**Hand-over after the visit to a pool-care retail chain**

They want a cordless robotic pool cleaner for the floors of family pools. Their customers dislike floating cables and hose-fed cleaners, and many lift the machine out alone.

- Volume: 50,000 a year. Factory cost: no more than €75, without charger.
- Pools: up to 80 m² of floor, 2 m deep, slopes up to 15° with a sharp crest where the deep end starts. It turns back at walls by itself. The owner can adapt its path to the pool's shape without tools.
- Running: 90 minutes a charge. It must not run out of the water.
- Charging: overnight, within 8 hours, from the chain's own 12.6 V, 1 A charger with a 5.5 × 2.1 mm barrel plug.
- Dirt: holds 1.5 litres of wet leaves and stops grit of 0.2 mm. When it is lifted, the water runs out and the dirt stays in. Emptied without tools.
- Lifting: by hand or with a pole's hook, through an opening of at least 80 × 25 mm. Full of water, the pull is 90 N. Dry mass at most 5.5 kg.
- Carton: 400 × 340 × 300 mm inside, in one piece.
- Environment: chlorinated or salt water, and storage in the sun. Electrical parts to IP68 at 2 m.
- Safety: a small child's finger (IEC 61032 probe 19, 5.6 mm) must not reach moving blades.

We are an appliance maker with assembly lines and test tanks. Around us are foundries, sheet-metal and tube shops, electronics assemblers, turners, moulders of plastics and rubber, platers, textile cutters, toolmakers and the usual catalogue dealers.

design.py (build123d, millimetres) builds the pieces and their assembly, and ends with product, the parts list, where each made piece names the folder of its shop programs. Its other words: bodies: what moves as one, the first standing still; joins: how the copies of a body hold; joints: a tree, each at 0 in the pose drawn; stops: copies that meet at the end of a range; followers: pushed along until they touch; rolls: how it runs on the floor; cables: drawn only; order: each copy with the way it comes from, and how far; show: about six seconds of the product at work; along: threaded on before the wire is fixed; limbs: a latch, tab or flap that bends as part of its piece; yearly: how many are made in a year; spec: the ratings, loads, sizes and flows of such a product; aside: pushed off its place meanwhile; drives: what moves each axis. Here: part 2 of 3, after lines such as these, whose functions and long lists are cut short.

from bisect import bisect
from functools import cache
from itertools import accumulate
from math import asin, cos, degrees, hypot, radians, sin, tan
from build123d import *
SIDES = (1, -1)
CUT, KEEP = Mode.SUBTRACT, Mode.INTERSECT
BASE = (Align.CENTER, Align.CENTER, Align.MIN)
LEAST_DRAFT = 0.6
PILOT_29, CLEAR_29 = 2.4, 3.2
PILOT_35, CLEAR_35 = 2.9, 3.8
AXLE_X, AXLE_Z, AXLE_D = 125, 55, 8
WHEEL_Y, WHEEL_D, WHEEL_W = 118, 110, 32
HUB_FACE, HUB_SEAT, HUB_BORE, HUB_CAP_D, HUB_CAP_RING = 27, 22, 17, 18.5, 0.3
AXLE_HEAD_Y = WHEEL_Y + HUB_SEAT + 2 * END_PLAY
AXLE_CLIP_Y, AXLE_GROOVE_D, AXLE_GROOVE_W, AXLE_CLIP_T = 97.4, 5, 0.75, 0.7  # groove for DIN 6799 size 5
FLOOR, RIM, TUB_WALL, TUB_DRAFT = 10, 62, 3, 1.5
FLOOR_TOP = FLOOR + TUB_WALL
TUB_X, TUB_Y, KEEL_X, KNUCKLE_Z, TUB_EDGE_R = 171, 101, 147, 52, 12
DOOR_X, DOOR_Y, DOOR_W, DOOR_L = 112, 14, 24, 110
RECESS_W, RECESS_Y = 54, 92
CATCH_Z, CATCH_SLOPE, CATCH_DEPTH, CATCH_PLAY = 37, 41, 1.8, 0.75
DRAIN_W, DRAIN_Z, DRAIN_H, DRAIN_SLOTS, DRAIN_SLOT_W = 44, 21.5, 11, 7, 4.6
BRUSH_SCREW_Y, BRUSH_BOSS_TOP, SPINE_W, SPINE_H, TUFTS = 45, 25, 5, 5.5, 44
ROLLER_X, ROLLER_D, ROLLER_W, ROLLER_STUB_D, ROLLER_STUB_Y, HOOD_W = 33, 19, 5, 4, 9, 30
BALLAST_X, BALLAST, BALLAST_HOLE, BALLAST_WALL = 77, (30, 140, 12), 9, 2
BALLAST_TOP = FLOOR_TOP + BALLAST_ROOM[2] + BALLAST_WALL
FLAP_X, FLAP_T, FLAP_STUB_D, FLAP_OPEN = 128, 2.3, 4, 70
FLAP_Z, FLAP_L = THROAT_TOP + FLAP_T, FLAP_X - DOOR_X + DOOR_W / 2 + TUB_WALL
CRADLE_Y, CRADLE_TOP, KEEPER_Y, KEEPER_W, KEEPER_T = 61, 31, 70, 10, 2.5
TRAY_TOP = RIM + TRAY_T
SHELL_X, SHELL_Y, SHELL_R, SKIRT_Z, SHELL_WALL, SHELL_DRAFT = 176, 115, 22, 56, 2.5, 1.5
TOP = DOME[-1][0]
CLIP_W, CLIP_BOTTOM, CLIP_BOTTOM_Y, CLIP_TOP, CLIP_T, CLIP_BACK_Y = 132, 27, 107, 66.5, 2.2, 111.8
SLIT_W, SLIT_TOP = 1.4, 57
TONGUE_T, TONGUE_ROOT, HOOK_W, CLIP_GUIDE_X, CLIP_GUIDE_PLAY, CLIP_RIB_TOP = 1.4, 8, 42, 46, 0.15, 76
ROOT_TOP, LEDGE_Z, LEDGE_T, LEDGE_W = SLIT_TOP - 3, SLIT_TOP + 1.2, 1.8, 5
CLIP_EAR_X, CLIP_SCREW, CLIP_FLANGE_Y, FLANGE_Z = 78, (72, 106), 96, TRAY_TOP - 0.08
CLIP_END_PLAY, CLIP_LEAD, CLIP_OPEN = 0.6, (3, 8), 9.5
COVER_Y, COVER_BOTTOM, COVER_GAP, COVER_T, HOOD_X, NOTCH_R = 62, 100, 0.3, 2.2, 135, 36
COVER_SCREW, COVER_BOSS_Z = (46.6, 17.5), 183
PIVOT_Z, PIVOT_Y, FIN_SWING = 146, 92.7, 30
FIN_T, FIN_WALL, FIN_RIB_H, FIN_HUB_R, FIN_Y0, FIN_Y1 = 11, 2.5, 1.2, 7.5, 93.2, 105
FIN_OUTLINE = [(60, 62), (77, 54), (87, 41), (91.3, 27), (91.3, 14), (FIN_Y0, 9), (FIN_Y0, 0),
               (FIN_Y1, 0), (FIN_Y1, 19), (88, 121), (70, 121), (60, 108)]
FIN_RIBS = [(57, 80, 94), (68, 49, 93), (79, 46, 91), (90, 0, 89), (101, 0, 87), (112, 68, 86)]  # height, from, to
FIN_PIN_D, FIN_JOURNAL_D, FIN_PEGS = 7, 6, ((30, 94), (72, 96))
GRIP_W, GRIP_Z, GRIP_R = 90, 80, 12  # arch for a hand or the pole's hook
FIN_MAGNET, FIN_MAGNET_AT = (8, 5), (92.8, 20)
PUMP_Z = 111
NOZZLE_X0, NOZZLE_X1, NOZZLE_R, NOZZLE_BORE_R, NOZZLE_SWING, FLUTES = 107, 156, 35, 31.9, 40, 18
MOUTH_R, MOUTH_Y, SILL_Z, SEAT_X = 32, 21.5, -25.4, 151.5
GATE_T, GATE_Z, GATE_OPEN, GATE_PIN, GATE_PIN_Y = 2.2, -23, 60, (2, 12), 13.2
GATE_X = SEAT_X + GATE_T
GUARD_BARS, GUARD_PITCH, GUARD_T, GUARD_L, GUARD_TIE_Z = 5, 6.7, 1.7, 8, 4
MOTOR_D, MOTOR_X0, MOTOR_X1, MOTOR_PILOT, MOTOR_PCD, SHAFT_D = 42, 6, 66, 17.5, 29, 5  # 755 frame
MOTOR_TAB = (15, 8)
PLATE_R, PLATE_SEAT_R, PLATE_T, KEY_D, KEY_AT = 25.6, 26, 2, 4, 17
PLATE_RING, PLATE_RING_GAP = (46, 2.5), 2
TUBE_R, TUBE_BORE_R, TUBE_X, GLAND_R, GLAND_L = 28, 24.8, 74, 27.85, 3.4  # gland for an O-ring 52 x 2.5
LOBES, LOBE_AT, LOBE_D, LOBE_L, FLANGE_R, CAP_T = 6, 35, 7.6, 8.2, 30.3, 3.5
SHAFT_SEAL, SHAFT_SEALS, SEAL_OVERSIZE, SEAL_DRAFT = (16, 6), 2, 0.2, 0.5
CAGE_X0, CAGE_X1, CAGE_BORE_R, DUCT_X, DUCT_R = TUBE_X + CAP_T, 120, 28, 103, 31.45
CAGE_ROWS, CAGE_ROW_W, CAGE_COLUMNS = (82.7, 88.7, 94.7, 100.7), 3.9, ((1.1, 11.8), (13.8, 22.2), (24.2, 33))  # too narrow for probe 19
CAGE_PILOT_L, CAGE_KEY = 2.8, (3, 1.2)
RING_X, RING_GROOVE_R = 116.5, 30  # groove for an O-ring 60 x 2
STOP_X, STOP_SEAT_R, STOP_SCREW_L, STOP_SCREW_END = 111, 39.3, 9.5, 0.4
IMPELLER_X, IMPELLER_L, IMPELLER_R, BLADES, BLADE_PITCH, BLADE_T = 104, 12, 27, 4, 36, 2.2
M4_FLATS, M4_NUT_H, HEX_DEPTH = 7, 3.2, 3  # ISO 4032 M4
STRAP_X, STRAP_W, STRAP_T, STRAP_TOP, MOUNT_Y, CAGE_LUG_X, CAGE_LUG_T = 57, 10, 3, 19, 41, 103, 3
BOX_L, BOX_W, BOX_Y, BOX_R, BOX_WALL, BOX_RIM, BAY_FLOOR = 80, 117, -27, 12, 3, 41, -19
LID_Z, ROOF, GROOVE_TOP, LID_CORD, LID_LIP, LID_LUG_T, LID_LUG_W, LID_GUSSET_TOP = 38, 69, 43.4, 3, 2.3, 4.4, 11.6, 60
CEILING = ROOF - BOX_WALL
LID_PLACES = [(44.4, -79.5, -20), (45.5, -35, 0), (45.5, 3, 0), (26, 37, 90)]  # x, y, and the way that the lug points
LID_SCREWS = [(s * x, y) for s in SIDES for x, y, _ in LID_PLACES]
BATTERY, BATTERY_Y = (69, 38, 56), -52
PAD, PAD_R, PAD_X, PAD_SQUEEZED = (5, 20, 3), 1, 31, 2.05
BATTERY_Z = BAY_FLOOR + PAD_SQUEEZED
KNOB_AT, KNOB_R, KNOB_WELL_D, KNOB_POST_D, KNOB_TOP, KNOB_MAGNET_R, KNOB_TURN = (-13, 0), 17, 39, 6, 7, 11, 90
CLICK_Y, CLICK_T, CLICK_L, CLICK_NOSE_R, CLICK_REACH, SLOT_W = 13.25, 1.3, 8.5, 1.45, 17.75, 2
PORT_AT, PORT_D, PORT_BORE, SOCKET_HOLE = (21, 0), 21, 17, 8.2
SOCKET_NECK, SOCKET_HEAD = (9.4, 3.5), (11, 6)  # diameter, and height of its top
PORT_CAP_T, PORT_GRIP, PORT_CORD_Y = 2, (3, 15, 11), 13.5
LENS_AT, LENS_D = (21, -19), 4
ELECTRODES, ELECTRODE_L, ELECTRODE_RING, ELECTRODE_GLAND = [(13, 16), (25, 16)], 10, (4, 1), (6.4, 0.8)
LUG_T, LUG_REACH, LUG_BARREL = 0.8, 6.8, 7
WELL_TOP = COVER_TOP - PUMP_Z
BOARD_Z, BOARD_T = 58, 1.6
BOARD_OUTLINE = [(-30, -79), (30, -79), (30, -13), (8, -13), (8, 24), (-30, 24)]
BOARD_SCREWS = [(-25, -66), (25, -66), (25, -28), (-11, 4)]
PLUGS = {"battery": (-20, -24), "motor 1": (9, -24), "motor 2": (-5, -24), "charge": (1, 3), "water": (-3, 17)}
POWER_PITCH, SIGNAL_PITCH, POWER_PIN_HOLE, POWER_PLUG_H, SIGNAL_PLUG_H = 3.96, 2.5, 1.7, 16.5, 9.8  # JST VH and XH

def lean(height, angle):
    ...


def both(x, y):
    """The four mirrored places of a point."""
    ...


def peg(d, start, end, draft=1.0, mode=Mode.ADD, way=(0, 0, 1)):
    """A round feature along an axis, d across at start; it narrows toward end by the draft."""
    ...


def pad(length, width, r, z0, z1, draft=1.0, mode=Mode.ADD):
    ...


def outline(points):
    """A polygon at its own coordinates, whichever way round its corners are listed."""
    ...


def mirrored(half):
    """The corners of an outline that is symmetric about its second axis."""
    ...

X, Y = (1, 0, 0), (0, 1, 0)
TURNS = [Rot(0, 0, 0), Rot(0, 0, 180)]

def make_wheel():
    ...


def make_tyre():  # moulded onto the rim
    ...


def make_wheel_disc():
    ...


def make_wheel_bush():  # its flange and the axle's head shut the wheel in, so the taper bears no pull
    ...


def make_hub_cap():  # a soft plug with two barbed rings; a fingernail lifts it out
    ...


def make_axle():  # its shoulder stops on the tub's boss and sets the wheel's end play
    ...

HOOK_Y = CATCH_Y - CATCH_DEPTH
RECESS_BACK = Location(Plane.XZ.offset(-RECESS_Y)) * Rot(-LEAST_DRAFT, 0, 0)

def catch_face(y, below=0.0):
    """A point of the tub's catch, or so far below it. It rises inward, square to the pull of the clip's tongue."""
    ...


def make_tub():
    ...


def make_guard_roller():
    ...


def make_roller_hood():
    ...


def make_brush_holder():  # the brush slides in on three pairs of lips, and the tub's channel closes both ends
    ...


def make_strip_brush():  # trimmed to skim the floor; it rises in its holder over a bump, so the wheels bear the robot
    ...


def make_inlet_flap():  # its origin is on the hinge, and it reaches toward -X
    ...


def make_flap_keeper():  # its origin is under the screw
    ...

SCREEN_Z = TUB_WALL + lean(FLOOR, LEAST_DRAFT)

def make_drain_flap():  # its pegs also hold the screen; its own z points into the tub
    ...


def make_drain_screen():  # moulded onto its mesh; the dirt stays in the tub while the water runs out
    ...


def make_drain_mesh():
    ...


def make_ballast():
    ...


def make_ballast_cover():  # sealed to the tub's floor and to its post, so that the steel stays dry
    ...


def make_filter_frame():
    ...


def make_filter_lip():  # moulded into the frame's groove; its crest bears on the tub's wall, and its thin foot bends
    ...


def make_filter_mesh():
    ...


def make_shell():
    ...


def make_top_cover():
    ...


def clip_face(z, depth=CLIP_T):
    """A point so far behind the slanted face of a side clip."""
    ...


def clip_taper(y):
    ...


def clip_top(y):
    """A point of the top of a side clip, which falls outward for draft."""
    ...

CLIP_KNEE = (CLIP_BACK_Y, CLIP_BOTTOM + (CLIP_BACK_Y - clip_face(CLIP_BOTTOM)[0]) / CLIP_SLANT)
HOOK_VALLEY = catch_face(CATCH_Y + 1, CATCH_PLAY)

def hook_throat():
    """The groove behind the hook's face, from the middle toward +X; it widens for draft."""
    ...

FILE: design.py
def make_side_clip():  # as it sits on the +Y side
    with BuildPart() as clip:
        with BuildSketch(Plane.YZ):
            outline([(CLIP_BOTTOM_Y, CLIP_BOTTOM), (SHELL_Y, SKIRT_Z), clip_top(SHELL_Y - 0.3), clip_top(CLIP_BACK_Y), CLIP_KNEE, clip_face(CLIP_BOTTOM)])
        extrude(amount=CLIP_W / 2, both=True)
        # Its lower corners lead it into the gap in the tub's flange
        with BuildSketch(Plane.XZ):
            for s in SIDES:
                outline([(s * (CLIP_W / 2 - CLIP_LEAD[0]), CLIP_BOTTOM), (s * CLIP_W / 2, CLIP_BOTTOM), (s * CLIP_W / 2, CLIP_BOTTOM + CLIP_LEAD[1])])
        extrude(amount=-SHELL_Y, mode=CUT)
        # Flange: it is screwed to the shell and holds the filter tray down
        with BuildPart():
            with BuildSketch(Plane.YZ):
                outline([clip_top(CLIP_BACK_Y), clip_top(CLIP_FLANGE_Y), *[(y, FLANGE_Z + clip_taper(y)) for y in (CLIP_FLANGE_Y, CLIP_BACK_Y)]])
            extrude(amount=CLIP_EAR_X, both=True)
            with BuildSketch():
                outline(mirrored([(CLIP_EAR_X - 0.4, CLIP_FLANGE_Y), (CLIP_EAR_X, CLIP_BACK_Y)]))
                with Locations(*[(s * CLIP_SCREW[0], CLIP_SCREW[1]) for s in SIDES]):
                    Circle(CLEAR_29 / 2, mode=CUT)
                    with Locations((0, -6)):
                        Trapezoid(CLEAR_29 + 0.8, 12, 88, mode=CUT)
            extrude(amount=TOP, mode=KEEP)
        # Rib that carries the tub's weight from the tongue to the screws
        with Locations((0, CLIP_FLANGE_Y + 1.2)):
            pad(CLIP_W, 2.4, 0, CLIP_TOP - 1, CLIP_RIB_TOP, 0)
        # Guide ribs that centre the shell on the tub, from the clip's foot on
        with BuildPart():
            with BuildSketch(Plane.YZ):
                outline([(TUB_Y + CLIP_GUIDE_PLAY, TRAY_TOP + 1), (TUB_Y + CLIP_GUIDE_PLAY, CLIP_BOTTOM + 6), clip_face(CLIP_BOTTOM), clip_face(CLIP_BOTTOM + 0.5, 1),
                         clip_face(SKIRT_Z, 1), (SHELL_Y - 1.5, TRAY_TOP + 1)])
            extrude(amount=CLIP_W / 2, both=True)
            with BuildPart(mode=KEEP), Locations(*[Plane.XZ * Pos(s * CLIP_GUIDE_X, 0) for s in SIDES]):
                pad(1.7, 2 * TOP, 0, -SHELL_Y, -TUB_Y)
        # Tongue between two slits, thinned at its root. The hook's pull runs through that root, so no load opens it
        with BuildSketch(Plane.XZ):
            with Locations(*[(s * RECESS_W / 2, SLIT_TOP / 2) for s in SIDES]):
                SlotOverall(SLIT_TOP, SLIT_W, rotation=90)
        extrude(amount=-SHELL_Y - 1, mode=CUT)
        with BuildSketch(Plane.YZ):
            outline([clip_face(ROOT_TOP - TONGUE_ROOT - 3), clip_face(ROOT_TOP - TONGUE_ROOT, TONGUE_T), clip_face(ROOT_TOP, TONGUE_T),
                     (CLIP_BACK_Y, SLIT_TOP), (TUB_Y, SLIT_TOP)])
        extrude(amount=RECESS_W / 2, both=True, mode=CUT)
        # The slits end round in the full wall, under a ledge that leads the tub's weight past them
        with Locations(Plane.XZ * Pos(0, LEDGE_Z)):
            pad(2 * CLIP_GUIDE_X, LEDGE_T, 0, -CLIP_BACK_Y, LEDGE_W - CLIP_BACK_Y)
        with BuildPart():
            with BuildSketch(Plane.YZ):
                outline([clip_face(CLIP_BOTTOM), clip_face(CLIP_BOTTOM + 0.5, 1), clip_face(CATCH_Z + 1.3, 1),
                         catch_face(HOOK_Y, CATCH_PLAY - 0.1), catch_face(HOOK_Y, CATCH_PLAY + 1.3)])
            extrude(amount=RECESS_W / 2, both=True)
            with Locations(Plane.XZ):
                pad(HOOK_W, 2 * TOP, 0, -CLIP_BACK_Y, 1 - HOOK_Y, 3, KEEP)
            # Under the hook only ribs carry the ramp, and a fingertip finds the tongue's edge between them
            with Locations(Plane.XZ * Pos(0, HOOK_VALLEY[1] - 7)), GridLocations((HOOK_W - 3) / 3, 0, 3, 1):
                pad((HOOK_W - 3) / 3 - 1.7, 10, 0, -HOOK_Y, -CLIP_BACK_Y, 1, CUT)
        add(hook_throat(), mode=CUT)
        mirror(hook_throat(), about=Plane.YZ, mode=CUT)
    return clip.part


# ---------------------------------------------------------------- fin

def make_fin_half():  # lies on its seam; its own x is across the robot, y is up from the pivot
    half = FIN_T / 2
    with BuildSketch() as shape:
        outline(mirrored(FIN_OUTLINE))
        fillet(shape.vertices().filter_by_position(Axis.Y, 20, 70), 25)
        fillet(shape.vertices().filter_by_position(Axis.Y, 100, 130) + shape.vertices().filter_by_position(Axis.Y, 5, 20), 4)
        with Locations((0, GRIP_Z - 2 * GRIP_R)):
            RectangleRounded(GRIP_W, 4 * GRIP_R, GRIP_R, mode=CUT)
        fillet([v for v in shape.vertices() if abs(abs(v.X) - GRIP_W / 2) < 0.01 and v.Y < FIN_OUTLINE[0][1] + 0.01], 3.5)
    with BuildPart() as room:
        with BuildSketch():
            add(shape.sketch)
            offset(amount=-FIN_WALL, kind=Kind.INTERSECTION)
            with Locations((0, 0)):
                Rectangle(3 * FIN_Y1, 2 * (FIN_MAGNET_AT[1] + FIN_MAGNET[0] / 2 + FIN_WALL), mode=CUT)
        extrude(amount=half - FIN_WALL, taper=2)
    with BuildPart() as fin:
        extrude(shape.sketch, amount=half, taper=2)
        for height, start, end in FIN_RIBS:
            with Locations(*([(s * (start + end) / 2, height) for s in SIDES] if start else [(0, height)])):
                pad(end - start if start else 2 * end, 4, 1.9, half, half + FIN_RIB_H, 35)
        with BuildPart():
            for s in SIDES:
                peg(2 * FIN_HUB_R, s * FIN_Y0, s * (FIN_Y1 + 1), 0, way=X)
            with BuildSketch(Plane.XZ):
                for s in SIDES:
                    outline([(s * FIN_Y0, 0), (s * FIN_Y1, 0), (s * (FIN_Y1 - lean(FIN_T, 2)), FIN_T), (s * (FIN_Y0 + lean(FIN_T, 2)), FIN_T)])
            extrude(amount=FIN_T, both=True, mode=KEEP)
        add(room.part, mode=CUT)
        peg(FIN_PIN_D + 0.1, -FIN_Y1, FIN_Y1, 0, CUT, X)
        # Magnet pockets, lightening pockets, and pegs that meet the other half's sockets
        for s in SIDES:
            with Locations((0, FIN_MAGNET_AT[1])):
                peg(FIN_MAGNET[0] + 0.1, s * (FIN_MAGNET_AT[0] - 0.1), s * (FIN_MAGNET_AT[0] + FIN_MAGNET[1] + 0.1), 0, CUT, X)
            with Locations((s * (FIN_Y1 - 3.6), FIN_MAGNET_AT[1] - 0.5)):
                pad(3.6, 7, 0.8, 0, half - FIN_WALL, 2, CUT)
            with Locations((s * (FIN_Y0 + FIN_Y1) / 2, FIN_MAGNET_AT[1] / 2)):
                pad(8.4, 8, 0.8, 0, half - FIN_WALL, 2, CUT)
        for u, v in FIN_PEGS:
            with Locations((u, v), (-u, v)):
                peg(4.2, 0, half - 1, -1)
            with Locations((u, v)):
                peg(1.9, 0, -2, 2)
            with Locations((-u, v)):
                peg(2, 0, 3, 0, CUT)
    return fin.part


def make_fin_pin():  # its own z is the robot's y
    tip, r = PIVOT_Y - 4.6, FIN_PIN_D / 2
    with BuildPart() as pin:
        with BuildSketch(Plane.XZ):
            outline([(1.7, tip), (FIN_JOURNAL_D / 2 - 0.4, tip), (FIN_JOURNAL_D / 2 - 0.05, tip + 0.4), (FIN_JOURNAL_D / 2, FIN_Y0), (r - 0.4, FIN_Y0), (r - 0.12, FIN_Y0 + 0.5),
                     (r, FIN_Y1), (FIN_HUB_R - 1.5, FIN_Y1), (FIN_HUB_R - 1.5, FIN_Y1 + 0.8), (FIN_HUB_R - 2.2, FIN_Y1 + 1.5), (0, FIN_Y1 + 1.5),
                     (0, FIN_Y1 - 0.3), (1.4, FIN_Y1 - 0.3)])
        revolve(axis=Axis.Z)
    return pin.part


# ---------------------------------------------------------------- nozzles

@cache
def mouth(grow=0.0):
    """The outline of the flap's pocket, seen along the nozzle."""
    with BuildSketch() as shape:
        Circle(MOUTH_R + grow)
        with Locations((0, SILL_Z - grow)):
            Rectangle(2 * (MOUTH_Y + grow), 3 * MOUTH_R, align=(Align.CENTER, Align.MIN), mode=KEEP)
    return shape.sketch


def make_nozzle():
    wall = 2.2
    with BuildPart() as room:
        peg(2 * NOZZLE_BORE_R, NOZZLE_X0, NOZZLE_X1 - wall, 0.7, way=X)
        peg(2 * NOZZLE_BORE_R + 1.4, NOZZLE_X0, NOZZLE_X0 + 2, 25, way=X)
        with BuildSketch(Plane.YZ.offset(NOZZLE_X1)):
            add(mouth(wall))
        extrude(amount=SEAT_X - wall - NOZZLE_X1, taper=2, mode=CUT)
    with BuildPart() as nozzle:
        peg(2 * NOZZLE_R, NOZZLE_X0, NOZZLE_X1, 0.8, way=X)
        chamfer(nozzle.edges().sort_by(Axis.X)[-1], 0.6)
        add(room.part, mode=CUT)
        with BuildSketch(Plane.YZ.offset(SEAT_X)):
            add(mouth(-2.2))
            with Locations((0, GATE_Z + 3)):
                Rectangle(3 * MOUTH_R, 3 * MOUTH_R, align=(Align.CENTER, Align.MIN), mode=KEEP)
        extrude(amount=-wall - 1, mode=CUT)
        # Bars that keep a small child's finger (IEC 61032 probe 19, 5.6 mm) from the impeller
        with BuildPart():
            with Locations(Plane.YZ), GridLocations(GUARD_PITCH, 0, GUARD_BARS, 1):
                pad(GUARD_T, 3 * NOZZLE_R, 0, NOZZLE_X1 - 1, SEAT_X - GUARD_L)
            # Cross rib that keeps a push from spreading them
            with Locations(Plane.YZ * Pos(0, GUARD_TIE_Z)):
                pad(3 * NOZZLE_R, GUARD_T, 0, NOZZLE_X1 - 1, SEAT_X - GUARD_L)
            peg(2 * NOZZLE_BORE_R + 1, NOZZLE_X0, NOZZLE_X1, 0, KEEP, X)
        with BuildSketch(Plane.YZ.offset(SEAT_X)):
            add(mouth())
        extrude(amount=6, taper=-1, mode=CUT)
        # Grip flutes; the narrow one on top is the index
        with Locations(*[Rot(360 * k / FLUTES, 0, 0) for k in range(FLUTES)][1:]):
            with Locations(Plane.YZ * Pos(0, NOZZLE_R + 0.3)):
                pad(4.6, 4, 1.2, NOZZLE_X1 + 1, HOOD_X + 2, mode=CUT)
        with Locations(Plane.YZ * Pos(0, NOZZLE_R + 0.3)):
            pad(2, 4, 0, NOZZLE_X1 + 1, HOOD_X, mode=CUT)
        # Sill on which the open flap rests
        with Locations(Plane.YZ * Pos(0, SILL_Z - 0.08 - wall / 2)):
            pad(22, wall, 0, NOZZLE_X1, NOZZLE_X1 + 4.5)
        with Locations((GATE_X, 0, GATE_Z)):
            peg(GATE_PIN[0] + 0.25, -NOZZLE_R, NOZZLE_R, 0, CUT, Y)
        # Boss of the retaining screw
        with Locations(Plane.YZ * Pos(0, 3 - STOP_SEAT_R)):
            pad(7.5, 6, 0, NOZZLE_X0, 2 * STOP_X - NOZZLE_X0, LEAST_DRAFT)
        with Locations((STOP_X, 0)):
            peg(PILOT_29, -STOP_SEAT_R, -DUCT_R, 0, CUT)
    return nozzle.part


def make_nozzle_flap():  # its origin is on the hinge
    knuckle, half, rest = GATE_T - 0.1, MOUTH_Y - 0.4, GATE_Z - SILL_Z + 0.08
    c, s = cos(radians(GATE_OPEN)), sin(radians(GATE_OPEN))
    with BuildPart() as flap:
        with BuildSketch(Plane.YZ):
            with Locations((0, -GATE_Z)):
                add(mouth(-0.4))
            Rectangle(3 * MOUTH_R, 3 * MOUTH_R, align=(Align.CENTER, Align.MIN), mode=KEEP)
        extrude(amount=-GATE_T)
        peg(2 * knuckle, 1.8 - half, half - 1.8, 0, way=Y)
        # Heel that lands on the sill
        with BuildSketch(Plane.XZ):
            outline([(0, -1), (3 * c + rest * s, 3 * s - rest * c), (6 * c + rest * s, 6 * s - rest * c), (0, 16)])
        extrude(amount=1.2, both=True)
        for side in SIDES:
            peg(GATE_PIN[0] - 0.06, side * GATE_PIN_Y, side * MOUTH_R, 0, CUT, Y)
    return flap.part


# ---------------------------------------------------------------- pumps

LOBE_PLACES = [(LOBE_AT * cos(radians(360 * k / LOBES)), LOBE_AT * sin(radians(360 * k / LOBES))) for k in range(LOBES)]
PLATE_X1 = MOTOR_X1 + PLATE_T
FLANGE_BACK = [(TUBE_X - LOBE_L + lean(abs(z), 1), z) for z in (2 * LOBE_AT, 0, -2 * LOBE_AT)]
SPIGOT_X = PLATE_X1 + PLATE_RING_GAP
SHAFT_SHOULDER, SHAFT_END = IMPELLER_X + HEX_DEPTH - M4_NUT_H, IMPELLER_X + IMPELLER_L + 6
SEALS_X = [CAGE_X0 + k * SHAFT_SEAL[1] for k in range(SHAFT_SEALS)]


@cache
def lobed(x0, x1, draft):
    """A flange with a lobe for each screw of an end cap."""
    with BuildPart() as flange:
        with Locations(Rot(180 / LOBES, 0, 0)):
            peg(2 * FLANGE_R, x0, x1, draft, way=X)
        with Locations(Plane.YZ), PolarLocations(LOBE_AT - 3.5, LOBES):
            pad(LOBE_D + 7, LOBE_D, LOBE_D / 2 - 0.2, x0, x1, draft)
    return flange.part


@cache
def box_plan(grow=0.0):
    """The sealed box at the pump's axis, seen from above."""
    with BuildSketch() as shape:
        with Locations((0, BOX_Y)):
            RectangleRounded(BOX_L + 2 * grow, BOX_W + 2 * grow, BOX_R + grow)
    return shape.sketch


def box_pad(grow, z0, z1, draft=LEAST_DRAFT, mode=Mode.ADD):
    with Locations((0, BOX_Y)):
        pad(BOX_L + 2 * grow, BOX_W + 2 * grow, BOX_R + grow, z0, z1, draft, mode)


RIM_OUT = -lean(BOX_RIM, LEAST_DRAFT)
RIM_IN = RIM_OUT - 2.8
LID_LUGS = [Location((s * x, y), 90 - s * (90 - angle)) for s in SIDES for x, y, angle in LID_PLACES]
CORED_LUGS = [lug for lug in LID_LUGS if abs(lug.position.Y) > TUBE_R]


@cache
def motor_bore():
    """Room for a motor, seat of its plate, gland of the cap's O-ring, pilot holes and coring of the lobes."""
    with BuildPart() as bore:
        peg(2 * TUBE_BORE_R, MOTOR_X1, 0, LEAST_DRAFT, way=X)
        peg(2 * PLATE_SEAT_R, TUBE_X, MOTOR_X1, LEAST_DRAFT, way=X)
        peg(2 * GLAND_R, TUBE_X, TUBE_X - GLAND_L, 0, way=X)
        peg(2 * GLAND_R + 0.7, TUBE_X, TUBE_X - 1, 25, way=X)
        with Locations(*[(0, y, z) for y, z in LOBE_PLACES]):
            peg(PILOT_29, TUBE_X, TUBE_X - LOBE_L + 1.7, LEAST_DRAFT, way=X)
        with Locations(Plane.YZ), PolarLocations(LOBE_AT - 4.1, LOBES):
            pad(2.4, 4.4, 0.8, TUBE_X, TUBE_X - LOBE_L + 2.2)
    return bore.part


def make_housing():
    bay_w = BOX_W / 2 - BOX_Y
    bay_in = RIM_IN + RIM_OUT
    with BuildPart() as bay:
        with Locations((0, -bay_w / 2)):
            pad(BOX_L, bay_w, BOX_R, 0, BAY_FLOOR - BOX_WALL, LEAST_DRAFT)
        fillet(bay.edges().group_by(Axis.Z)[0], 5)
    with BuildPart() as bay_room:
        with Locations((0, -bay_w / 2)):
            pad(BOX_L + 2 * bay_in, bay_w + 2 * bay_in, BOX_R + bay_in, 0, BAY_FLOOR, LEAST_DRAFT)
        fillet(bay_room.edges().group_by(Axis.Z)[0], 1.5)
    with BuildPart() as flange:
        add(lobed(TUBE_X - LOBE_L - 1, TUBE_X, 0.8))
        with BuildSketch(Plane.XZ):
            outline(FLANGE_BACK + [(TUBE_X + 1, -2 * LOBE_AT), (TUBE_X + 1, 2 * LOBE_AT)])
        extrude(amount=BOX_L, both=True, mode=KEEP)
    # Boss for a screw of the lid, webbed to the wall; those beside the tubes are cored from below
    with BuildPart() as lug:
        peg(8.4, 0, LID_Z, LEAST_DRAFT)
        with Locations((-4, 0)):
            pad(7, 2.8, 0, 0, LID_Z - 0.3, LEAST_DRAFT)
    with BuildPart() as housing:
        box_pad(0, 0, BOX_RIM)
        box_pad(0, 0, -BOX_WALL)
        add(bay.part)
        peg(2 * TUBE_R, 1 - TUBE_X, TUBE_X - 1, 0, way=X)
        add(flange.part)
        mirror(flange.part, about=Plane.YZ)
        with Locations(*LID_LUGS):
            add(lug.part)
            peg(PILOT_29, LID_Z, TUBE_R + 0.2, LEAST_DRAFT, CUT)
        with Locations(*CORED_LUGS):
            peg(4.4, 0, TUBE_R + 0.2, LEAST_DRAFT, CUT)
        box_pad(RIM_IN, BOX_RIM, 0, mode=CUT)
        add(bay_room.part, mode=CUT)
        add(motor_bore(), mode=CUT)
        mirror(motor_bore(), about=Plane.YZ, mode=CUT)
        # Cradle of the battery
        with Locations(*[(x, BATTERY_Y + BATTERY[1] / 2 + 2.8) for x in (-20, 20)]):
            pad(2.4, 5, 0, BAY_FLOOR, 14, LEAST_DRAFT)
        with Locations(*[(x, BATTERY_Y - BATTERY[1] / 2 - 6.3) for x in (-20, 20)]):
            pad(2.4, 12, 0, BAY_FLOOR, 14, LEAST_DRAFT)
    return housing.part


def make_housing_lid():
    rim_top, inner, ledge = GROOVE_TOP + 2.6, RIM_IN - 1.6, BATTERY_Z + BATTERY[2] + PAD_SQUEEZED
    ledges = [(s * BOX_L / 2, BATTERY_Y) for s in SIDES]
    with BuildPart() as crown:
        box_pad(inner + 2.7, rim_top, ROOF)
        fillet(crown.edges().group_by(Axis.Z)[-1], 8)
        with Locations(*ledges):
            pad(13.2, PAD[1] - 3.4, 1, rim_top, ROOF, -LEAST_DRAFT, CUT)
    with BuildPart() as room:
        box_pad(inner, LID_Z, CEILING)
        fillet(room.edges().group_by(Axis.Z)[-1], 5)
        # Ledges that press on the battery's pads, cored from outside; posts for the board
        with Locations(*ledges):
            pad(18.6, PAD[1] + 2, 3, ledge, ROOF, -LEAST_DRAFT, CUT)
        with Locations(*BOARD_SCREWS):
            peg(5.8, BOARD_Z, ROOF, -1, CUT)
    # Lug for a screw; two gussets carry its pull over the seal's groove into the wall
    with BuildPart() as lug:
        with Locations(*[(-4.5, s * (LID_LUG_W / 2 - 1.3)) for s in SIDES]):
            pad(16, 2.2, 0, LID_Z + 1, LID_GUSSET_TOP, LEAST_DRAFT)
        with BuildSketch(Plane.XZ):
            outline([(-13, LID_Z), (2.6, LID_Z), (2.6, LID_Z + LID_LUG_T), (-11, LID_GUSSET_TOP), (-13, LID_GUSSET_TOP)])
        extrude(amount=LID_LUG_W, both=True, mode=KEEP)
        with Locations((-4, 0)):
            pad(16, LID_LUG_W, 1.5, LID_Z, LID_Z + LID_LUG_T)
    with BuildPart() as lid:
        box_pad(RIM_OUT + LID_LIP, LID_Z, rim_top)
        add(crown.part)
        with Locations(*LID_LUGS):
            add(lug.part)
        add(room.part, mode=CUT)
        with BuildPart(mode=CUT):
            box_pad(RIM_OUT + 0.35, LID_Z, GROOVE_TOP)
            box_pad(RIM_IN - 0.35, LID_Z, GROOVE_TOP, -LEAST_DRAFT, CUT)
        with Locations(*LID_SCREWS):
            peg(CLEAR_29, LID_Z, LID_Z + LID_LUG_T, LEAST_DRAFT, CUT)
        with Locations(*BOARD_SCREWS):
            peg(PILOT_29, BOARD_Z, CEILING + 0.5, LEAST_DRAFT, CUT)
        # Well of the knob with its post and stop; the knob clicks into the drain slot when off, into a groove when on
        with Locations(KNOB_AT):
            peg(KNOB_WELL_D, ROOF - 1.5, WELL_TOP)
            peg(2 * KNOB_R + 0.8, ROOF, WELL_TOP, -1, CUT)
            with Locations((0, KNOB_R + 1.5)):
                pad(SLOT_W, 5, 0, ROOF, WELL_TOP, -LEAST_DRAFT, CUT)
            with Locations(Rot(0, 0, KNOB_TURN) * Pos(0, KNOB_R)):
                pad(SLOT_W, 1.8, 0, ROOF, WELL_TOP, -LEAST_DRAFT, CUT)
            peg(KNOB_POST_D, ROOF, ROOF + KNOB_TOP, LEAST_DRAFT)
            peg(PILOT_29, ROOF + KNOB_TOP, ROOF - 0.5, LEAST_DRAFT, CUT)
            with Locations((KNOB_R - 0.5, 0)):
                pad(4, 3, 0, ROOF, ROOF + 3, 0)
        # Well of the charge socket, slotted so that it traps neither air nor water
        with Locations(PORT_AT):
            peg(PORT_D, ROOF - 1.5, WELL_TOP)
            peg(PORT_BORE - 0.3, ROOF, WELL_TOP, -LEAST_DRAFT, CUT)
            with Locations((0, -PORT_BORE / 2 - 1)):
                pad(SLOT_W, 4, 0, ROOF, WELL_TOP, -LEAST_DRAFT, CUT)
            peg(SOCKET_HOLE, CEILING, ROOF, 0, CUT)
        with Locations(LENS_AT):
            peg(LENS_D + 0.1, CEILING, ROOF, 0, CUT)
        with Locations(*ELECTRODES):
            peg(ELECTRODE_RING[0] + 0.2, CEILING, ROOF, 0, CUT)
            peg(ELECTRODE_GLAND[0], ROOF, ROOF - ELECTRODE_GLAND[1], 0, CUT)
    return lid.part


def make_lid_seal():  # O-ring 112 x 3 as it lies in the lid's groove
    middle = (RIM_OUT + RIM_IN) / 2
    with BuildPart() as seal:
        path = box_plan(middle).wire()
        with BuildSketch(Plane(path @ 0, z_dir=path % 0)):
            Circle(LID_CORD / 2)
        sweep(path=path)
    return seal.part


def make_end_cap():
    seal_end = SEALS_X[-1] + SHAFT_SEAL[1] + 0.5
    with BuildPart() as cap:
        add(lobed(TUBE_X, CAGE_X0, 1))
        # Spigot for the O-ring; its end presses the motor plate onto the housing's ledge through a second ring
        peg(2 * PLATE_SEAT_R - 0.2, TUBE_X, SPIGOT_X, LEAST_DRAFT, way=X)
        peg(PLATE_RING[0] - 0.4, TUBE_X, SPIGOT_X, -1, CUT, X)
        # Seat of the motor's boss, in line with the seals, and two pegs that take the motor's torque
        peg(MOTOR_PILOT + 3.2, TUBE_X, PLATE_X1 + 0.3, LEAST_DRAFT, way=X)
        peg(MOTOR_PILOT + 0.18, TUBE_X, PLATE_X1, 0, CUT, X)
        peg(MOTOR_PILOT + 0.8, PLATE_X1 + 0.3, PLATE_X1 + 0.8, 45, CUT, X)
        with Locations(*[(0, 0, s * KEY_AT) for s in SIDES]):
            peg(KEY_D + 0.1, TUBE_X, MOTOR_X1 + 0.3, 1, way=X)
        # Pilot and key on which the cage is pressed; seat of two shaft seals, packed with grease between them
        peg(2 * CAGE_BORE_R + 0.06, CAGE_X0, CAGE_X0 + CAGE_PILOT_L, LEAST_DRAFT, way=X)
        chamfer(cap.edges().sort_by(Axis.X)[-1], 0.5)
        with Locations(Plane.YZ * Pos(0, CAGE_BORE_R + 0.5)):
            pad(CAGE_KEY[0], 3, 0, CAGE_X0, CAGE_X0 + CAGE_KEY[1] - 0.1, 5)
        peg(2 * CAGE_BORE_R - 4.5, CAGE_X0, CAGE_X0 + CAGE_PILOT_L, -3, CUT, X)
        with Locations(Plane.YZ), PolarLocations(18, LOBES):
            pad(17, 1.8, 0, CAGE_X0, CAGE_X0 + 2.5, 3)
        peg(SHAFT_SEAL[0] + 6, CAGE_X0, seal_end, way=X)
        # The bore has the seal's nominal size (DIN 3760) at the middle of the outer seal, and no more draft than frees the core
        peg(SHAFT_SEAL[0] + 2 * lean(seal_end - SEALS_X[-1] - SHAFT_SEAL[1] / 2, SEAL_DRAFT), seal_end, CAGE_X0, SEAL_DRAFT, CUT, X)
        peg(SHAFT_SEAL[0] + 0.7, seal_end, seal_end - 1, 40, CUT, X)
        peg(SHAFT_D + 1.5, CAGE_X0, TUBE_X, 1, CUT, X)
        with Locations(*[(0, y, z) for y, z in LOBE_PLACES]):
            peg(CLEAR_29, CAGE_X0, TUBE_X, 1, CUT, X)
    return cap.part


KEY_HOLE, MOTOR_SCREW_HOLE = KEY_D + 0.2, 4.5


def make_motor_plate():  # fits the face of a 755 frame motor
    with BuildPart() as plate:
        with BuildSketch():
            Circle(PLATE_R)
            Circle(MOTOR_PILOT / 2 + 0.1, mode=CUT)
            with Locations(*[(s * MOTOR_PCD / 2, 0) for s in SIDES]):
                Circle(MOTOR_SCREW_HOLE / 2, mode=CUT)
            with Locations(*[(0, s * KEY_AT) for s in SIDES]):
                Circle(KEY_HOLE / 2, mode=CUT)
        extrude(amount=PLATE_T)
    return plate.part


def make_motor():
    with BuildPart() as motor:
        peg(MOTOR_D, MOTOR_X0, MOTOR_X1, 0, way=X)
        fillet(motor.edges().sort_by(Axis.X)[-1], 2)
        peg(MOTOR_D + 2, MOTOR_X0 + 20, MOTOR_X1 - 10, 0, way=X)
        peg(MOTOR_PILOT, MOTOR_X0 - 3.5, MOTOR_X1 + 4.5, 0, way=X)
        with Locations(*[(MOTOR_X0 - 2.5, s * MOTOR_TAB[0], s * MOTOR_TAB[1]) for s in SIDES]):
            Box(5, 4.8, 0.8)
        peg(SHAFT_D + 0.05, MOTOR_X0, TUBE_X, 0, CUT, X)
        with Locations(*[(0, s * MOTOR_PCD / 2, 0) for s in SIDES]):
            peg(4, MOTOR_X1, MOTOR_X1 - 6, 0, CUT, X)
        peg(MOTOR_D - 6, MOTOR_X0 + 14, MOTOR_X1 - 9, 0, CUT, X)
    return motor.part


def make_motor_rotor():
    with BuildPart() as rotor:
        peg(SHAFT_D, MOTOR_X0 + 0.2, SHAFT_SHOULDER, 0, way=X)
        chamfer(rotor.edges().sort_by(Axis.X)[-1], 0.1)
        peg(MOTOR_D - 8, MOTOR_X0 + 14.2, MOTOR_X1 - 9.2, 0, way=X)
        peg(4, SHAFT_SHOULDER, SHAFT_END, 0, way=X)
    return rotor.part


def make_shaft_seal():  # its rubber jacket is oversize as sold, for the press fit
    d, width = SHAFT_SEAL[0] + SEAL_OVERSIZE, SHAFT_SEAL[1]
    with BuildPart() as seal:
        with BuildSketch(Plane.XZ):
            outline([(SHAFT_D / 2 + 0.8, 0), (d / 2 - 0.4, 0), (d / 2, 0.4), (d / 2, width), (d / 2 - 1.5, width), (d / 2 - 1.5, 2), (SHAFT_D / 2 + 2, 2),
                     (SHAFT_D / 2 + 2, width - 1), (SHAFT_D / 2 + 0.6, width - 1), (SHAFT_D / 2 - 0.2, width - 2), (SHAFT_D / 2 + 0.6, 2), (SHAFT_D / 2 - 0.1, 0.8)])
        revolve(axis=Axis.Z)
    return seal.part


IMPELLER_HUB_R = 6


def blade_sweep(r0, r1, below, above, angle):
    """A band that follows the blade's helix over that angle, reaching so far below and above its middle."""
    with BuildPart() as band:
        for k in range(7):
            turn = angle * (k / 6 - 0.5)
            z = IMPELLER_L / 2 - BLADE_PITCH * turn / 360
            with BuildSketch(Plane.XZ.rotated((0, 0, turn))):
                outline([(r0, z - below), (r1, z - below), (r1, z + above), (r0, z + above)])
        loft()
    return band.part


BLADE_PLACES = [Rot(0, 0, 360 / BLADES * (k + 0.5)) for k in range(BLADES)]


@cache
def under_blade():
    return blade_sweep(IMPELLER_HUB_R - 2.4, IMPELLER_R + 3, IMPELLER_L + 1, 0, 360 / BLADES - 10)


def make_impeller():  # its own z is the shaft
    spread = 360 / BLADES - 12
    with BuildPart() as blade:
        add(blade_sweep(IMPELLER_HUB_R - 2, IMPELLER_R + 2, BLADE_T / 2, BLADE_T / 2, spread + 8))
        with BuildSketch() as petal:
            outline([(0, 0), (2 * IMPELLER_R, -lean(2 * IMPELLER_R, spread / 2)), (2 * IMPELLER_R, lean(2 * IMPELLER_R, spread / 2))])
            Circle(IMPELLER_R, mode=KEEP)
            fillet(petal.vertices().group_by(Axis.X)[1], 6)
        extrude(amount=IMPELLER_L, mode=KEEP)
    # Under each blade the hub is drafted the other way
    with BuildPart() as relief:
        add(under_blade())
        peg(2 * (IMPELLER_HUB_R - lean(IMPELLER_L, 0.8)), IMPELLER_L, -2 * IMPELLER_L, 0.8, CUT)
    with BuildPart() as impeller:
        peg(2 * IMPELLER_HUB_R, 0, IMPELLER_L, 0.8)
        with Locations(*BLADE_PLACES):
            add(relief.part, mode=CUT)
        with Locations(*BLADE_PLACES):
            add(blade.part)
        # Socket for the drive nut, which the motor's torque tightens on the shaft's shoulder
        peg(4.06, IMPELLER_L, 0, -LEAST_DRAFT, CUT)
        with BuildSketch():
            RegularPolygon(M4_FLATS / 2 + 0.08, 6, major_radius=False)
        extrude(amount=HEX_DEPTH, taper=1, mode=CUT)
    return impeller.part


def make_intake_cage():
    stop = NOZZLE_SWING + degrees(asin(1.45 / (STOP_SEAT_R - STOP_SCREW_L + STOP_SCREW_END)))
    with BuildPart() as cage:
        with BuildSketch():
            outline([(CAGE_X0, CAGE_BORE_R), (CAGE_X0, FLANGE_R), (DUCT_X, FLANGE_R + 0.4), (DUCT_X + 1, DUCT_R), (RING_X - 1.5, DUCT_R), (RING_X - 1.35, RING_GROOVE_R),
                     (RING_X + 1.35, RING_GROOVE_R), (RING_X + 1.5, DUCT_R), (CAGE_X1 - 0.6, DUCT_R), (CAGE_X1, DUCT_R - 0.5),
                     (CAGE_X1, CAGE_BORE_R - lean(CAGE_X1 - CAGE_X0, LEAST_DRAFT))])
        revolve(axis=Axis.X)
        for y0, y1 in CAGE_COLUMNS:
            with Locations(Rot(0, 0, 0), Rot(180, 0, 0)), Locations(*[(x, s * (y0 + y1) / 2) for x in CAGE_ROWS for s in SIDES]):
                pad(CAGE_ROW_W, y1 - y0, 0, 1, DUCT_R, -LEAST_DRAFT, CUT)
        with Locations((CAGE_X0, 0)):
            pad(2 * CAGE_KEY[1], CAGE_KEY[0] + 0.15, 0, CAGE_BORE_R - 1, DUCT_R, -LEAST_DRAFT, CUT)
        for s in SIDES:
            with Locations((CAGE_LUG_X + 0.2, s * (DUCT_R + 4))):
                pad(6.6, 11, 0, -CAGE_LUG_T / 2, CAGE_LUG_T / 2, 0)
            with Locations((CAGE_LUG_X, s * MOUNT_Y)):
                peg(9, -CAGE_LUG_T / 2, CAGE_LUG_T / 2, 0)
                peg(CLEAR_35, -CAGE_LUG_T, CAGE_LUG_T, 0, CUT)
        # Arc groove for the nozzle's screw
        with BuildSketch(Plane.XZ.rotated((-stop, 0, 0))):
            outline([(STOP_X - 1.6, -DUCT_R + 2), (STOP_X + 1.6, -DUCT_R + 2), (STOP_X + 1.7, -DUCT_R - 1), (STOP_X - 1.7, -DUCT_R - 1)])
        revolve(axis=Axis.X, revolution_arc=2 * stop, mode=CUT)
    return cage.part


def strap_section(grow, top):
    """Adds to a sketch the U round the motor tube, with its legs splayed for draft."""
    Circle(TUBE_R + grow)
    outline(mirrored([(TUBE_R + grow - 0.03, -1), (TUBE_R + grow + lean(top, 2), top)]))


def make_strap():
    with BuildPart() as strap:
        with BuildSketch(Plane.YZ):
            strap_section(STRAP_T, STRAP_TOP)
            with Locations((0, STRAP_TOP - STRAP_T / 2)):
                Rectangle(2 * MOUNT_Y + 10, STRAP_T)
            with BuildSketch(mode=CUT):
                strap_section(0, STRAP_TOP + 1)
        extrude(amount=STRAP_W, both=True)
        pad(STRAP_W + 0.6, 2 * MOUNT_Y + 10, 3, STRAP_TOP, -TUBE_R - 5, LEAST_DRAFT, KEEP)
        # Channel between its two edge ribs
        with BuildPart(mode=CUT):
            pad(STRAP_W - 4.4, 2 * MOUNT_Y, 0, STRAP_TOP - 8, -TUBE_R - 5, -LEAST_DRAFT)
            with BuildSketch(Plane.YZ):
                strap_section(STRAP_T - 0.8, STRAP_TOP)
            extrude(amount=STRAP_W, both=True, mode=CUT)
        with Locations(*[(0, s * MOUNT_Y) for s in SIDES]):
            peg(CLEAR_35, STRAP_TOP - STRAP_T, STRAP_TOP, 0, CUT)
    return strap.part


# ---------------------------------------------------------------- on the lid

KNOB_LIFT, KNOB_RING, KNOB_MAGNET, KNOB_MAGNET_Z = 1.2, (7, 1.5), (8, 3), 1.3


@cache
def knob_gap():
    """The gap in the knob's skirt that runs over the lid's stop."""
    side = degrees(asin(1.5 / (KNOB_R - 2)))
    with BuildPart() as gap:
        with BuildSketch(Plane.XZ.rotated((0, 0, -KNOB_TURN - side))):
            outline([(KNOB_R - 3, 0), (KNOB_R + 1, 0), (KNOB_R + 1, 3.4), (KNOB_R - 3, 3.4)])
        revolve(axis=Axis.Z, revolution_arc=KNOB_TURN + 2 * side)
    return gap.part


def make_knob():  # its origin is on the lid's roof
    top, under = WELL_TOP - ROOF - 0.5, KNOB_TOP - 2
    with BuildPart() as knob:
        peg(2 * KNOB_R, 0.6, KNOB_TOP)
        with BuildPart(mode=CUT):
            peg(2 * KNOB_R - 4, 0.6, under)
            with Locations((CLICK_L / 2 - 1.5, CLICK_Y + 1)):
                pad(CLICK_L + 7, 10, 0, 0.6, under, -1, CUT)
        # Spring finger whose nose clicks into the well at off and on
        with Locations((CLICK_L / 2 - 1.5, CLICK_Y + 3)):
            pad(CLICK_L + 3, 10, 0, 0.6, KNOB_TOP, -LEAST_DRAFT, CUT)
        with Locations((CLICK_L / 2, CLICK_Y)):
            pad(CLICK_L + 1, CLICK_T, 0, 0.6, KNOB_TOP, LEAST_DRAFT)
        with Locations((0, (CLICK_Y - CLICK_T / 2 + CLICK_REACH) / 2)):
            pad(2 * CLICK_NOSE_R + 0.02, CLICK_REACH - CLICK_Y + CLICK_T / 2, CLICK_NOSE_R, 0.6, KNOB_TOP, LEAST_DRAFT)
        peg(11, under, KNOB_LIFT)
        pad(2 * KNOB_R - 1, 3.8, 1.5, KNOB_TOP, top, 3)
        peg(13.6, KNOB_TOP, top, 3)
        peg(9.6, KNOB_TOP, top, -3, CUT)
        peg(KNOB_POST_D + 0.35, KNOB_LIFT, KNOB_TOP, LEAST_DRAFT, CUT)
        # Pocket in which the magnet is potted
        with Locations((-KNOB_MAGNET_R, 0)):
            peg(11.4, under, 0.8)
            peg(KNOB_MAGNET[0] + 0.2, KNOB_MAGNET_Z + KNOB_MAGNET[1], 0.8, -1, CUT)
        add(knob_gap(), mode=CUT)
    return knob.part


def make_lens():  # its origin is on the lid's roof
    with BuildPart() as lens:
        peg(LENS_D, 0, BOARD_Z + 3 - ROOF, LEAST_DRAFT)
        peg(LENS_D + 2.4, 0, 1.2, 0)
        peg(LENS_D, 1.2, WELL_TOP - ROOF, LEAST_DRAFT)
    return lens.part


def make_port_cap():  # its bead snaps into the socket's groove and seals there; its origin is on the rim of the port
    neck, head, r = SOCKET_NECK[0] / 2 - 0.3, SOCKET_HEAD[0] / 2, PORT_BORE / 2 - 1
    foot, catch = ROOF - WELL_TOP + 1.3, ROOF - WELL_TOP + SOCKET_NECK[1]
    with BuildPart() as cap:
        with BuildSketch():
            Circle(PORT_D / 2)
            with Locations((0, PORT_D / 2)):
                RectangleRounded(8, 12, 3)
            with Locations((0, PORT_CORD_Y)):
                Circle(1, mode=CUT)
        extrude(amount=PORT_CAP_T)
        pad(*PORT_GRIP[:2], 1.2, PORT_CAP_T, PORT_CAP_T + PORT_GRIP[2], 1)
        with BuildSketch(Plane.XZ):
            outline([(head - 0.4, 0), (r + 0.2, 0), (r, foot), (neck + 0.8, foot), (neck, foot + 0.9), (neck, catch - 0.1), (head, catch - 0.1), (head, catch + 3)])
        revolve(axis=Axis.Z)
    return cap.part


def make_battery():  # 3S2P pack of 18650 cells in a sleeve
    with BuildPart() as pack:
        with BuildSketch(Plane.YZ):
            with Locations((0, BATTERY[2] / 2)):
                RectangleRounded(*BATTERY[1:], 9)
        extrude(amount=BATTERY[0] / 2, both=True)
        chamfer(pack.edges().group_by(Axis.X)[0] + pack.edges().group_by(Axis.X)[-1], 1)
    return pack.part


def make_battery_pad():
    with BuildPart() as foam:
        with BuildSketch():
            RectangleRounded(*PAD[:2], PAD_R)
        extrude(amount=PAD[2])
    return foam.part

def make_board():  # it hangs with its parts downward, so its own y is the robot's -y
    with BuildPart() as board:
        with BuildSketch() as shape:
            outline([(x, -y) for x, y in BOARD_OUTLINE])
            fillet(shape.vertices(), 4)
            with Locations(*[(x, -y) for x, y in BOARD_SCREWS]):
                Circle(CLEAR_29 / 2, mode=CUT)
            for plug, pins in (("battery", 3), ("motor 1", 2), ("motor 2", 2)):
                with Locations((PLUGS[plug][0], -PLUGS[plug][1])), GridLocations(POWER_PITCH, 0, pins, 1):
                    Circle(POWER_PIN_HOLE / 2, mode=CUT)
        extrude(amount=BOARD_T)
    return board.part


# ---------------------------------------------------------------- standard parts

def make_connector(pins, pitch, depth, height):
    with BuildPart() as connector:
        Box(pins * pitch + (2.4 if pitch < 3 else 0), depth, height * 0.45, align=BASE)
        Box(pins * pitch - 0.2, depth - 1.5, height, align=BASE)
        with Locations((0, depth / 2 - 0.6, height * 0.3)):
            Box(3, 1.2, height * 0.55, align=BASE)
    return connector.part


def make_screw(d, length, head_d, head_h, point):
    with BuildPart() as screw:
        with BuildSketch(Plane.XZ):
            outline([(0, -length), (max(d / 2 - point / 2, 0.1 * d), -length), (d / 2, point - length), (d / 2, 0), (head_d / 2, 0), (head_d / 2, 0.55 * head_h),
                     (0.33 * head_d, head_h), (0, head_h)])
        revolve(axis=Axis.Z)
        with Locations((0, 0, head_h)), PolarLocations(0, 2, angular_range=180):
            Box(0.5 * head_d, 0.12 * head_d, 1.1 * head_h, mode=CUT)
    return screw.part


def make_ring(bore, d, height):
    with BuildPart() as ring:
        peg(d, 0, height, 0)
        if bore:
            peg(bore, 0, height, 0, CUT)
    return ring.part


def make_o_ring(bore, cord):
    with BuildPart() as ring:
        Torus((bore + cord) / 2, cord / 2)
    return ring.part


def make_nut(d, flats, height, collar=0.0):
    with BuildPart() as nut:
        with BuildSketch():
            RegularPolygon(flats / 2, 6, major_radius=False)
        extrude(amount=height)
        if collar:
            peg(flats - 0.4, height, height + collar, 15)
        peg(d, 0, height + collar, 0, CUT)
    return nut.part


def make_dowel(d, length):
    with BuildPart() as dowel:
        peg(d, 0, length, 0)
        chamfer(dowel.edges().filter_by(GeomType.CIRCLE), 0.2)
    return dowel.part


def make_axle_clip():  # DIN 6799 size 5
    with BuildPart() as clip:
        with BuildSketch():
            Circle(5.5)
            Circle(AXLE_GROOVE_D / 2, mode=CUT)
            with Locations((4, 0)):
                Rectangle(8, 4.1, mode=CUT)
        extrude(amount=AXLE_CLIP_T)
    return clip.part


def make_charge_socket():  # sealed 5.5 x 2.1 barrel socket, M8 x 1, with a groove for its cap
    with BuildPart() as socket:
        peg(13, 0, 1.2, 0)
        peg(SOCKET_NECK[0], 0, SOCKET_NECK[1], 0)
        peg(SOCKET_HEAD[0], SOCKET_NECK[1], SOCKET_HEAD[1], 0)
        chamfer(socket.edges().sort_by(Axis.Z)[-1], 1)
        peg(8, 0, -8, 0)
        peg(6.5, -8, -13, 0)
        peg(5.7, SOCKET_HEAD[1], -3, 0, CUT)
        peg(2, -3, 4.5, 0)
    return socket.part


def make_ring_lug():  # M4, bent, crimped on its lead
    with BuildPart() as lug:
        with BuildSketch():
            Circle(4)
            with Locations((0, -LUG_REACH / 2)):
                Rectangle(3.2, LUG_REACH)
            Circle(2.15, mode=CUT)
        extrude(amount=-LUG_T)
        with Locations((0, -LUG_REACH)):
            peg(3.2, 0, -LUG_BARREL, 0)
    return lug.part


# ---------------------------------------------------------------- places

DOWN, ALONG_X, ALONG_Y = Rot(180, 0, 0), Rot(0, 90, 0), Rot(-90, 0, 0)
UNIT = Pos(0, 0, PUMP_Z)
PUMPS = [UNIT * turn for turn in TURNS]
CORNERS = [(i, j) for j in (-1, 1) for i in (1, -1)]
HUBS = [Location(Plane((i * AXLE_X, j * WHEEL_Y, AXLE_Z), x_dir=(j, 0, 0), z_dir=(0, j, 0))) for i, j in CORNERS]
KEEPERS = [Pos(i * FLAP_X, i * DOOR_Y + j * KEEPER_Y, CRADLE_TOP) * Rot(0, 0, 90 - 90 * j) for i, j in CORNERS]
ON_ROOF = lambda at, z=0: Pos(*at, PUMP_Z + ROOF + z)
ON_BOARD = lambda name: Pos(*PLUGS[name], PUMP_Z + BOARD_Z - BOARD_T) * DOWN

if __name__ == "__main__":
    wheel, tyre, wheel_disc, wheel_bush, hub_cap, axle = make_wheel(), make_tyre(), make_wheel_disc(), make_wheel_bush(), make_hub_cap(), make_axle()
    guard_roller, roller_hood, inlet_flap, flap_keeper = make_guard_roller(), make_roller_hood(), make_inlet_flap(), make_flap_keeper()
    drain_flap, ballast, side_clip, fin_half, fin_pin = make_drain_flap(), make_ballast(), make_side_clip(), make_fin_half(), make_fin_pin()
    end_cap, motor_plate, motor, motor_rotor, shaft_seal = make_end_cap(), make_motor_plate(), make_motor(), make_motor_rotor(), make_shaft_seal()
    impeller, intake_cage, strap, nozzle, nozzle_flap = make_impeller(), make_intake_cage(), make_strap(), make_nozzle(), make_nozzle_flap()
    electrode, battery_pad, axle_clip, flap_pin = make_screw(4, ELECTRODE_L, 8, 3.1, 0.5), make_battery_pad(), make_axle_clip(), make_dowel(*GATE_PIN)
    drain_screen, drain_mesh, ballast_cover, ring_lug = make_drain_screen(), make_drain_mesh(), make_ballast_cover(), make_ring_lug()
    m4_nut, plate_ring, electrode_ring = make_nut(4, M4_FLATS, M4_NUT_H), make_o_ring(*PLATE_RING), make_o_ring(*ELECTRODE_RING)
    screw_65, screw_95, screw_13 = (make_screw(2.9, length, 5.5, 2.4, 2.3) for length in (6.5, 9.5, 13))
    stop_screw = make_screw(2.9, STOP_SCREW_L, 5.5, 2.4, STOP_SCREW_END)  # flat end, ISO 7049 type F
    screw_35_13 = make_screw(3.5, 13, 6.6, 2.9, 2.8)
    motor_screw, impeller_nut, wide_washer = make_screw(4, 6, 8, 3.1, 0.5), make_nut(4, M4_FLATS, M4_NUT_H, 1.8), make_ring(4.3, 12, 1)
    cap_seal, nozzle_ring = make_o_ring(52, 2.5), make_o_ring(60, 2)
    motor_plug, signal_plug = make_connector(2, POWER_PITCH, 8.5, POWER_PLUG_H), make_connector(2, SIGNAL_PITCH, 5.8, SIGNAL_PLUG_H)
    assembly = Compound(children=[
        Location() * make_tub(),  # Tub-1
        *[hub * wheel for hub in HUBS],  # Wheel
        *[hub * tyre for hub in HUBS],  # Tyre
        *[hub * wheel_disc for hub in HUBS],  # Wheel disc
        *[hub * wheel_bush for hub in HUBS],  # Wheel bush
        *[hub * Pos(0, 0, HUB_FACE) * hub_cap for hub in HUBS],  # Hub cap
        *[hub * Pos(0, 0, AXLE_HEAD_Y - WHEEL_Y) * axle for hub in HUBS],  # Axle
        *[hub * Pos(0, 0, AXLE_CLIP_Y - WHEEL_Y - (AXLE_GROOVE_W + AXLE_CLIP_T) / 2) * Rot(0, 0, 90) * axle_clip for hub in HUBS],  # Axle clip
        *[Pos(s * ROLLER_X, 0, FLOOR_TOP) * ALONG_Y * guard_roller for s in SIDES],  # Guard roller
        *[Pos(s * ROLLER_X, 0, FLOOR_TOP) * roller_hood for s in SIDES],  # Roller hood
        Location() * make_brush_holder(),  # Brush holder-1
        Location() * make_strip_brush(),  # Strip brush-1
        *[Pos(0, s * BRUSH_SCREW_Y, BRUSH_BOSS_TOP + 2.5) * screw_95 for s in SIDES],  # Brush screw
        *[turn * Pos(FLAP_X, DOOR_Y, FLAP_Z) * inlet_flap for turn in TURNS],  # Inlet flap
        *[place * flap_keeper for place in KEEPERS],  # Flap keeper
        *[place * Pos(0, 0, KEEPER_T) * screw_95 for place in KEEPERS],  # Keeper screw
        *[turn * RECESS_BACK * drain_flap for turn in TURNS],  # Drain flap
        *[turn * RECESS_BACK * Pos(0, DRAIN_Z, SCREEN_Z) * drain_screen for turn in TURNS],  # Drain screen
        *[turn * RECESS_BACK * Pos(0, DRAIN_Z, SCREEN_Z) * drain_mesh for turn in TURNS],  # Drain mesh
        *[Pos(s * BALLAST_X, 0, FLOOR_TOP) * ballast for s in SIDES],  # Ballast
        *[Pos(s * BALLAST_X, 0, FLOOR_TOP) * ballast_cover for s in SIDES],  # Ballast cover
        *[Pos(s * BALLAST_X, 0, BALLAST_TOP) * wide_washer for s in SIDES],  # Ballast washer
        *[Pos(s * BALLAST_X, 0, BALLAST_TOP + 1) * screw_35_13 for s in SIDES],  # Ballast screw
        Pos(0, 0, RIM) * make_filter_frame(),  # Filter frame-1
        Pos(0, 0, RIM) * make_filter_mesh(),  # Filter mesh-1
        Pos(0, 0, RIM) * make_filter_lip(),  # Filter lip-1
        Location() * make_shell(),  # Shell-1
        Location() * make_top_cover(),  # Top cover-1
        *[Pos(*at, COVER_BOSS_Z - SHELL_WALL) * DOWN * screw_95 for at in both(*COVER_SCREW)],  # Cover screw
        *[turn * side_clip for turn in TURNS],  # Side clip
        *[Pos(*at, FLANGE_Z) * DOWN * screw_95 for at in both(*CLIP_SCREW)],  # Clip screw
        *[turn * Location(Plane.YZ.shift_origin((0, 0, PIVOT_Z))) * fin_half for turn in TURNS],  # Fin half
        *[turn * Pos(0, 0, PIVOT_Z) * ALONG_Y * fin_pin for turn in TURNS],  # Fin pin
        Pos(0, -FIN_MAGNET_AT[0] - FIN_MAGNET[1], PIVOT_Z + FIN_MAGNET_AT[1]) * ALONG_Y * make_dowel(*FIN_MAGNET),  # Fin magnet-1
        UNIT * make_housing(),  # Housing-1
        UNIT * make_housing_lid(),  # Housing lid-1
        UNIT * Pos(0, 0, (BOX_RIM + GROOVE_TOP) / 2) * make_lid_seal(),  # Lid seal-1
        *[UNIT * Pos(*at, LID_Z + LID_LUG_T) * screw_13 for at in LID_SCREWS],  # Lid screw
        *[pump * motor for pump in PUMPS],  # Motor
        *[pump * motor_rotor for pump in PUMPS],  # Motor rotor
        *[pump * Location(Plane.YZ.offset(MOTOR_X1)) * motor_plate for pump in PUMPS],  # Motor plate
        *[pump * Pos(PLATE_X1, s * MOTOR_PCD / 2, 0) * ALONG_X * motor_screw for pump in PUMPS for s in SIDES],  # Motor screw
        *[pump * Pos(PLATE_X1 + PLATE_RING_GAP / 2, 0, 0) * ALONG_X * plate_ring for pump in PUMPS],  # Plate ring
        *[pump * end_cap for pump in PUMPS],  # End cap
        *[pump * Pos(TUBE_X - GLAND_L / 2, 0, 0) * ALONG_X * cap_seal for pump in PUMPS],  # Cap seal
        *[pump * Pos(x, 0, 0) * ALONG_X * shaft_seal for pump in PUMPS for x in SEALS_X],  # Shaft seal
        *[pump * Pos(CAGE_X0, *at) * ALONG_X * screw_95 for pump in PUMPS for at in LOBE_PLACES],  # Cap screw
        *[pump * Location(Plane.YZ.offset(SHAFT_SHOULDER)) * m4_nut for pump in PUMPS],  # Drive nut
        *[pump * Location(Plane.YZ.offset(IMPELLER_X)) * impeller for pump in PUMPS],  # Impeller
        *[pump * Pos(IMPELLER_X + IMPELLER_L, 0, 0) * ALONG_X * impeller_nut for pump in PUMPS],  # Impeller nut
        *[pump * intake_cage for pump in PUMPS],  # Intake cage
        *[pump * Pos(CAGE_LUG_X, s * MOUNT_Y, -CAGE_LUG_T / 2) * DOWN * screw_35_13 for pump in PUMPS for s in SIDES],  # Cage screw
        *[pump * Pos(STRAP_X, 0, 0) * strap for pump in PUMPS],  # Strap
        *[pump * Pos(STRAP_X, s * MOUNT_Y, STRAP_TOP - STRAP_T) * DOWN * screw_35_13 for pump in PUMPS for s in SIDES],  # Strap screw
        *[pump * nozzle for pump in PUMPS],  # Nozzle
        *[pump * Pos(RING_X, 0, 0) * ALONG_X * nozzle_ring for pump in PUMPS],  # Nozzle ring
        *[pump * Pos(STOP_X, 0, -STOP_SEAT_R) * DOWN * stop_screw for pump in PUMPS],  # Nozzle screw
        *[pump * Pos(GATE_X, 0, GATE_Z) * nozzle_flap for pump in PUMPS],  # Nozzle flap
        *[pump * Pos(GATE_X, s * GATE_PIN_Y, GATE_Z) * Rot(-90 * s, 0, 0) * flap_pin for pump in PUMPS for s in SIDES],  # Flap pin
        UNIT * Pos(0, BATTERY_Y, BATTERY_Z) * make_battery(),  # Battery-1
        *[UNIT * Pos(s * PAD_X, BATTERY_Y, z) * battery_pad for z in (BAY_FLOOR, BATTERY_Z + BATTERY[2]) for s in SIDES],  # Battery pad
        UNIT * Pos(0, 0, BOARD_Z) * DOWN * make_board(),  # Board-1
        *[UNIT * Pos(*at, BOARD_Z - BOARD_T) * DOWN * screw_95 for at in BOARD_SCREWS],  # Board screw
        ON_BOARD("battery") * make_connector(3, POWER_PITCH, 8.5, POWER_PLUG_H),  # Battery plug-1
        *[ON_BOARD(name) * motor_plug for name in ("motor 1", "motor 2")],  # Motor plug
        *[ON_BOARD(name) * signal_plug for name in ("charge", "water")],  # Signal plug
        ON_ROOF(KNOB_AT) * make_knob(),  # Knob-1
        ON_ROOF(KNOB_AT, KNOB_LIFT / 2) * make_o_ring(*KNOB_RING),  # Knob ring-1
        ON_ROOF(KNOB_AT, KNOB_MAGNET_Z) * Pos(-KNOB_MAGNET_R, 0, 0) * make_dowel(*KNOB_MAGNET),  # Knob magnet-1
        ON_ROOF(KNOB_AT, KNOB_TOP) * make_ring(4.3, 9, 0.8),  # Knob washer-1
        ON_ROOF(KNOB_AT, KNOB_TOP + 0.8) * screw_65,  # Knob screw-1
        ON_ROOF(LENS_AT) * make_lens(),  # Lens-1
        ON_ROOF(PORT_AT) * make_charge_socket(),  # Charge socket-1
        ON_ROOF(PORT_AT, -BOX_WALL) * DOWN * make_nut(8, 13, 4),  # Socket nut-1
        ON_ROOF(PORT_AT, WELL_TOP - ROOF) * make_port_cap(),  # Port cap-1
        *[ON_ROOF(at) * electrode for at in ELECTRODES],  # Electrode
        *[ON_ROOF(at, -ELECTRODE_GLAND[1] / 2) * electrode_ring for at in ELECTRODES],  # Electrode ring
        *[ON_ROOF(at, -BOX_WALL) * ring_lug for at in ELECTRODES],  # Electrode lug
        *[ON_ROOF(at, -BOX_WALL - LUG_T) * DOWN * m4_nut for at in ELECTRODES],  # Electrode nut
    ])


# ---------------------------------------------------------------- product

def made(name, material, finish, **more):
    return name, {"folder": name.lower().replace(" ", "_"), "material": material, "finish": finish, **more}


def bought(name, what, **more):
    return name, {"bought": what, **more}


def copies(name, *numbers):
    return [f"{name}-{n}" for n in numbers]
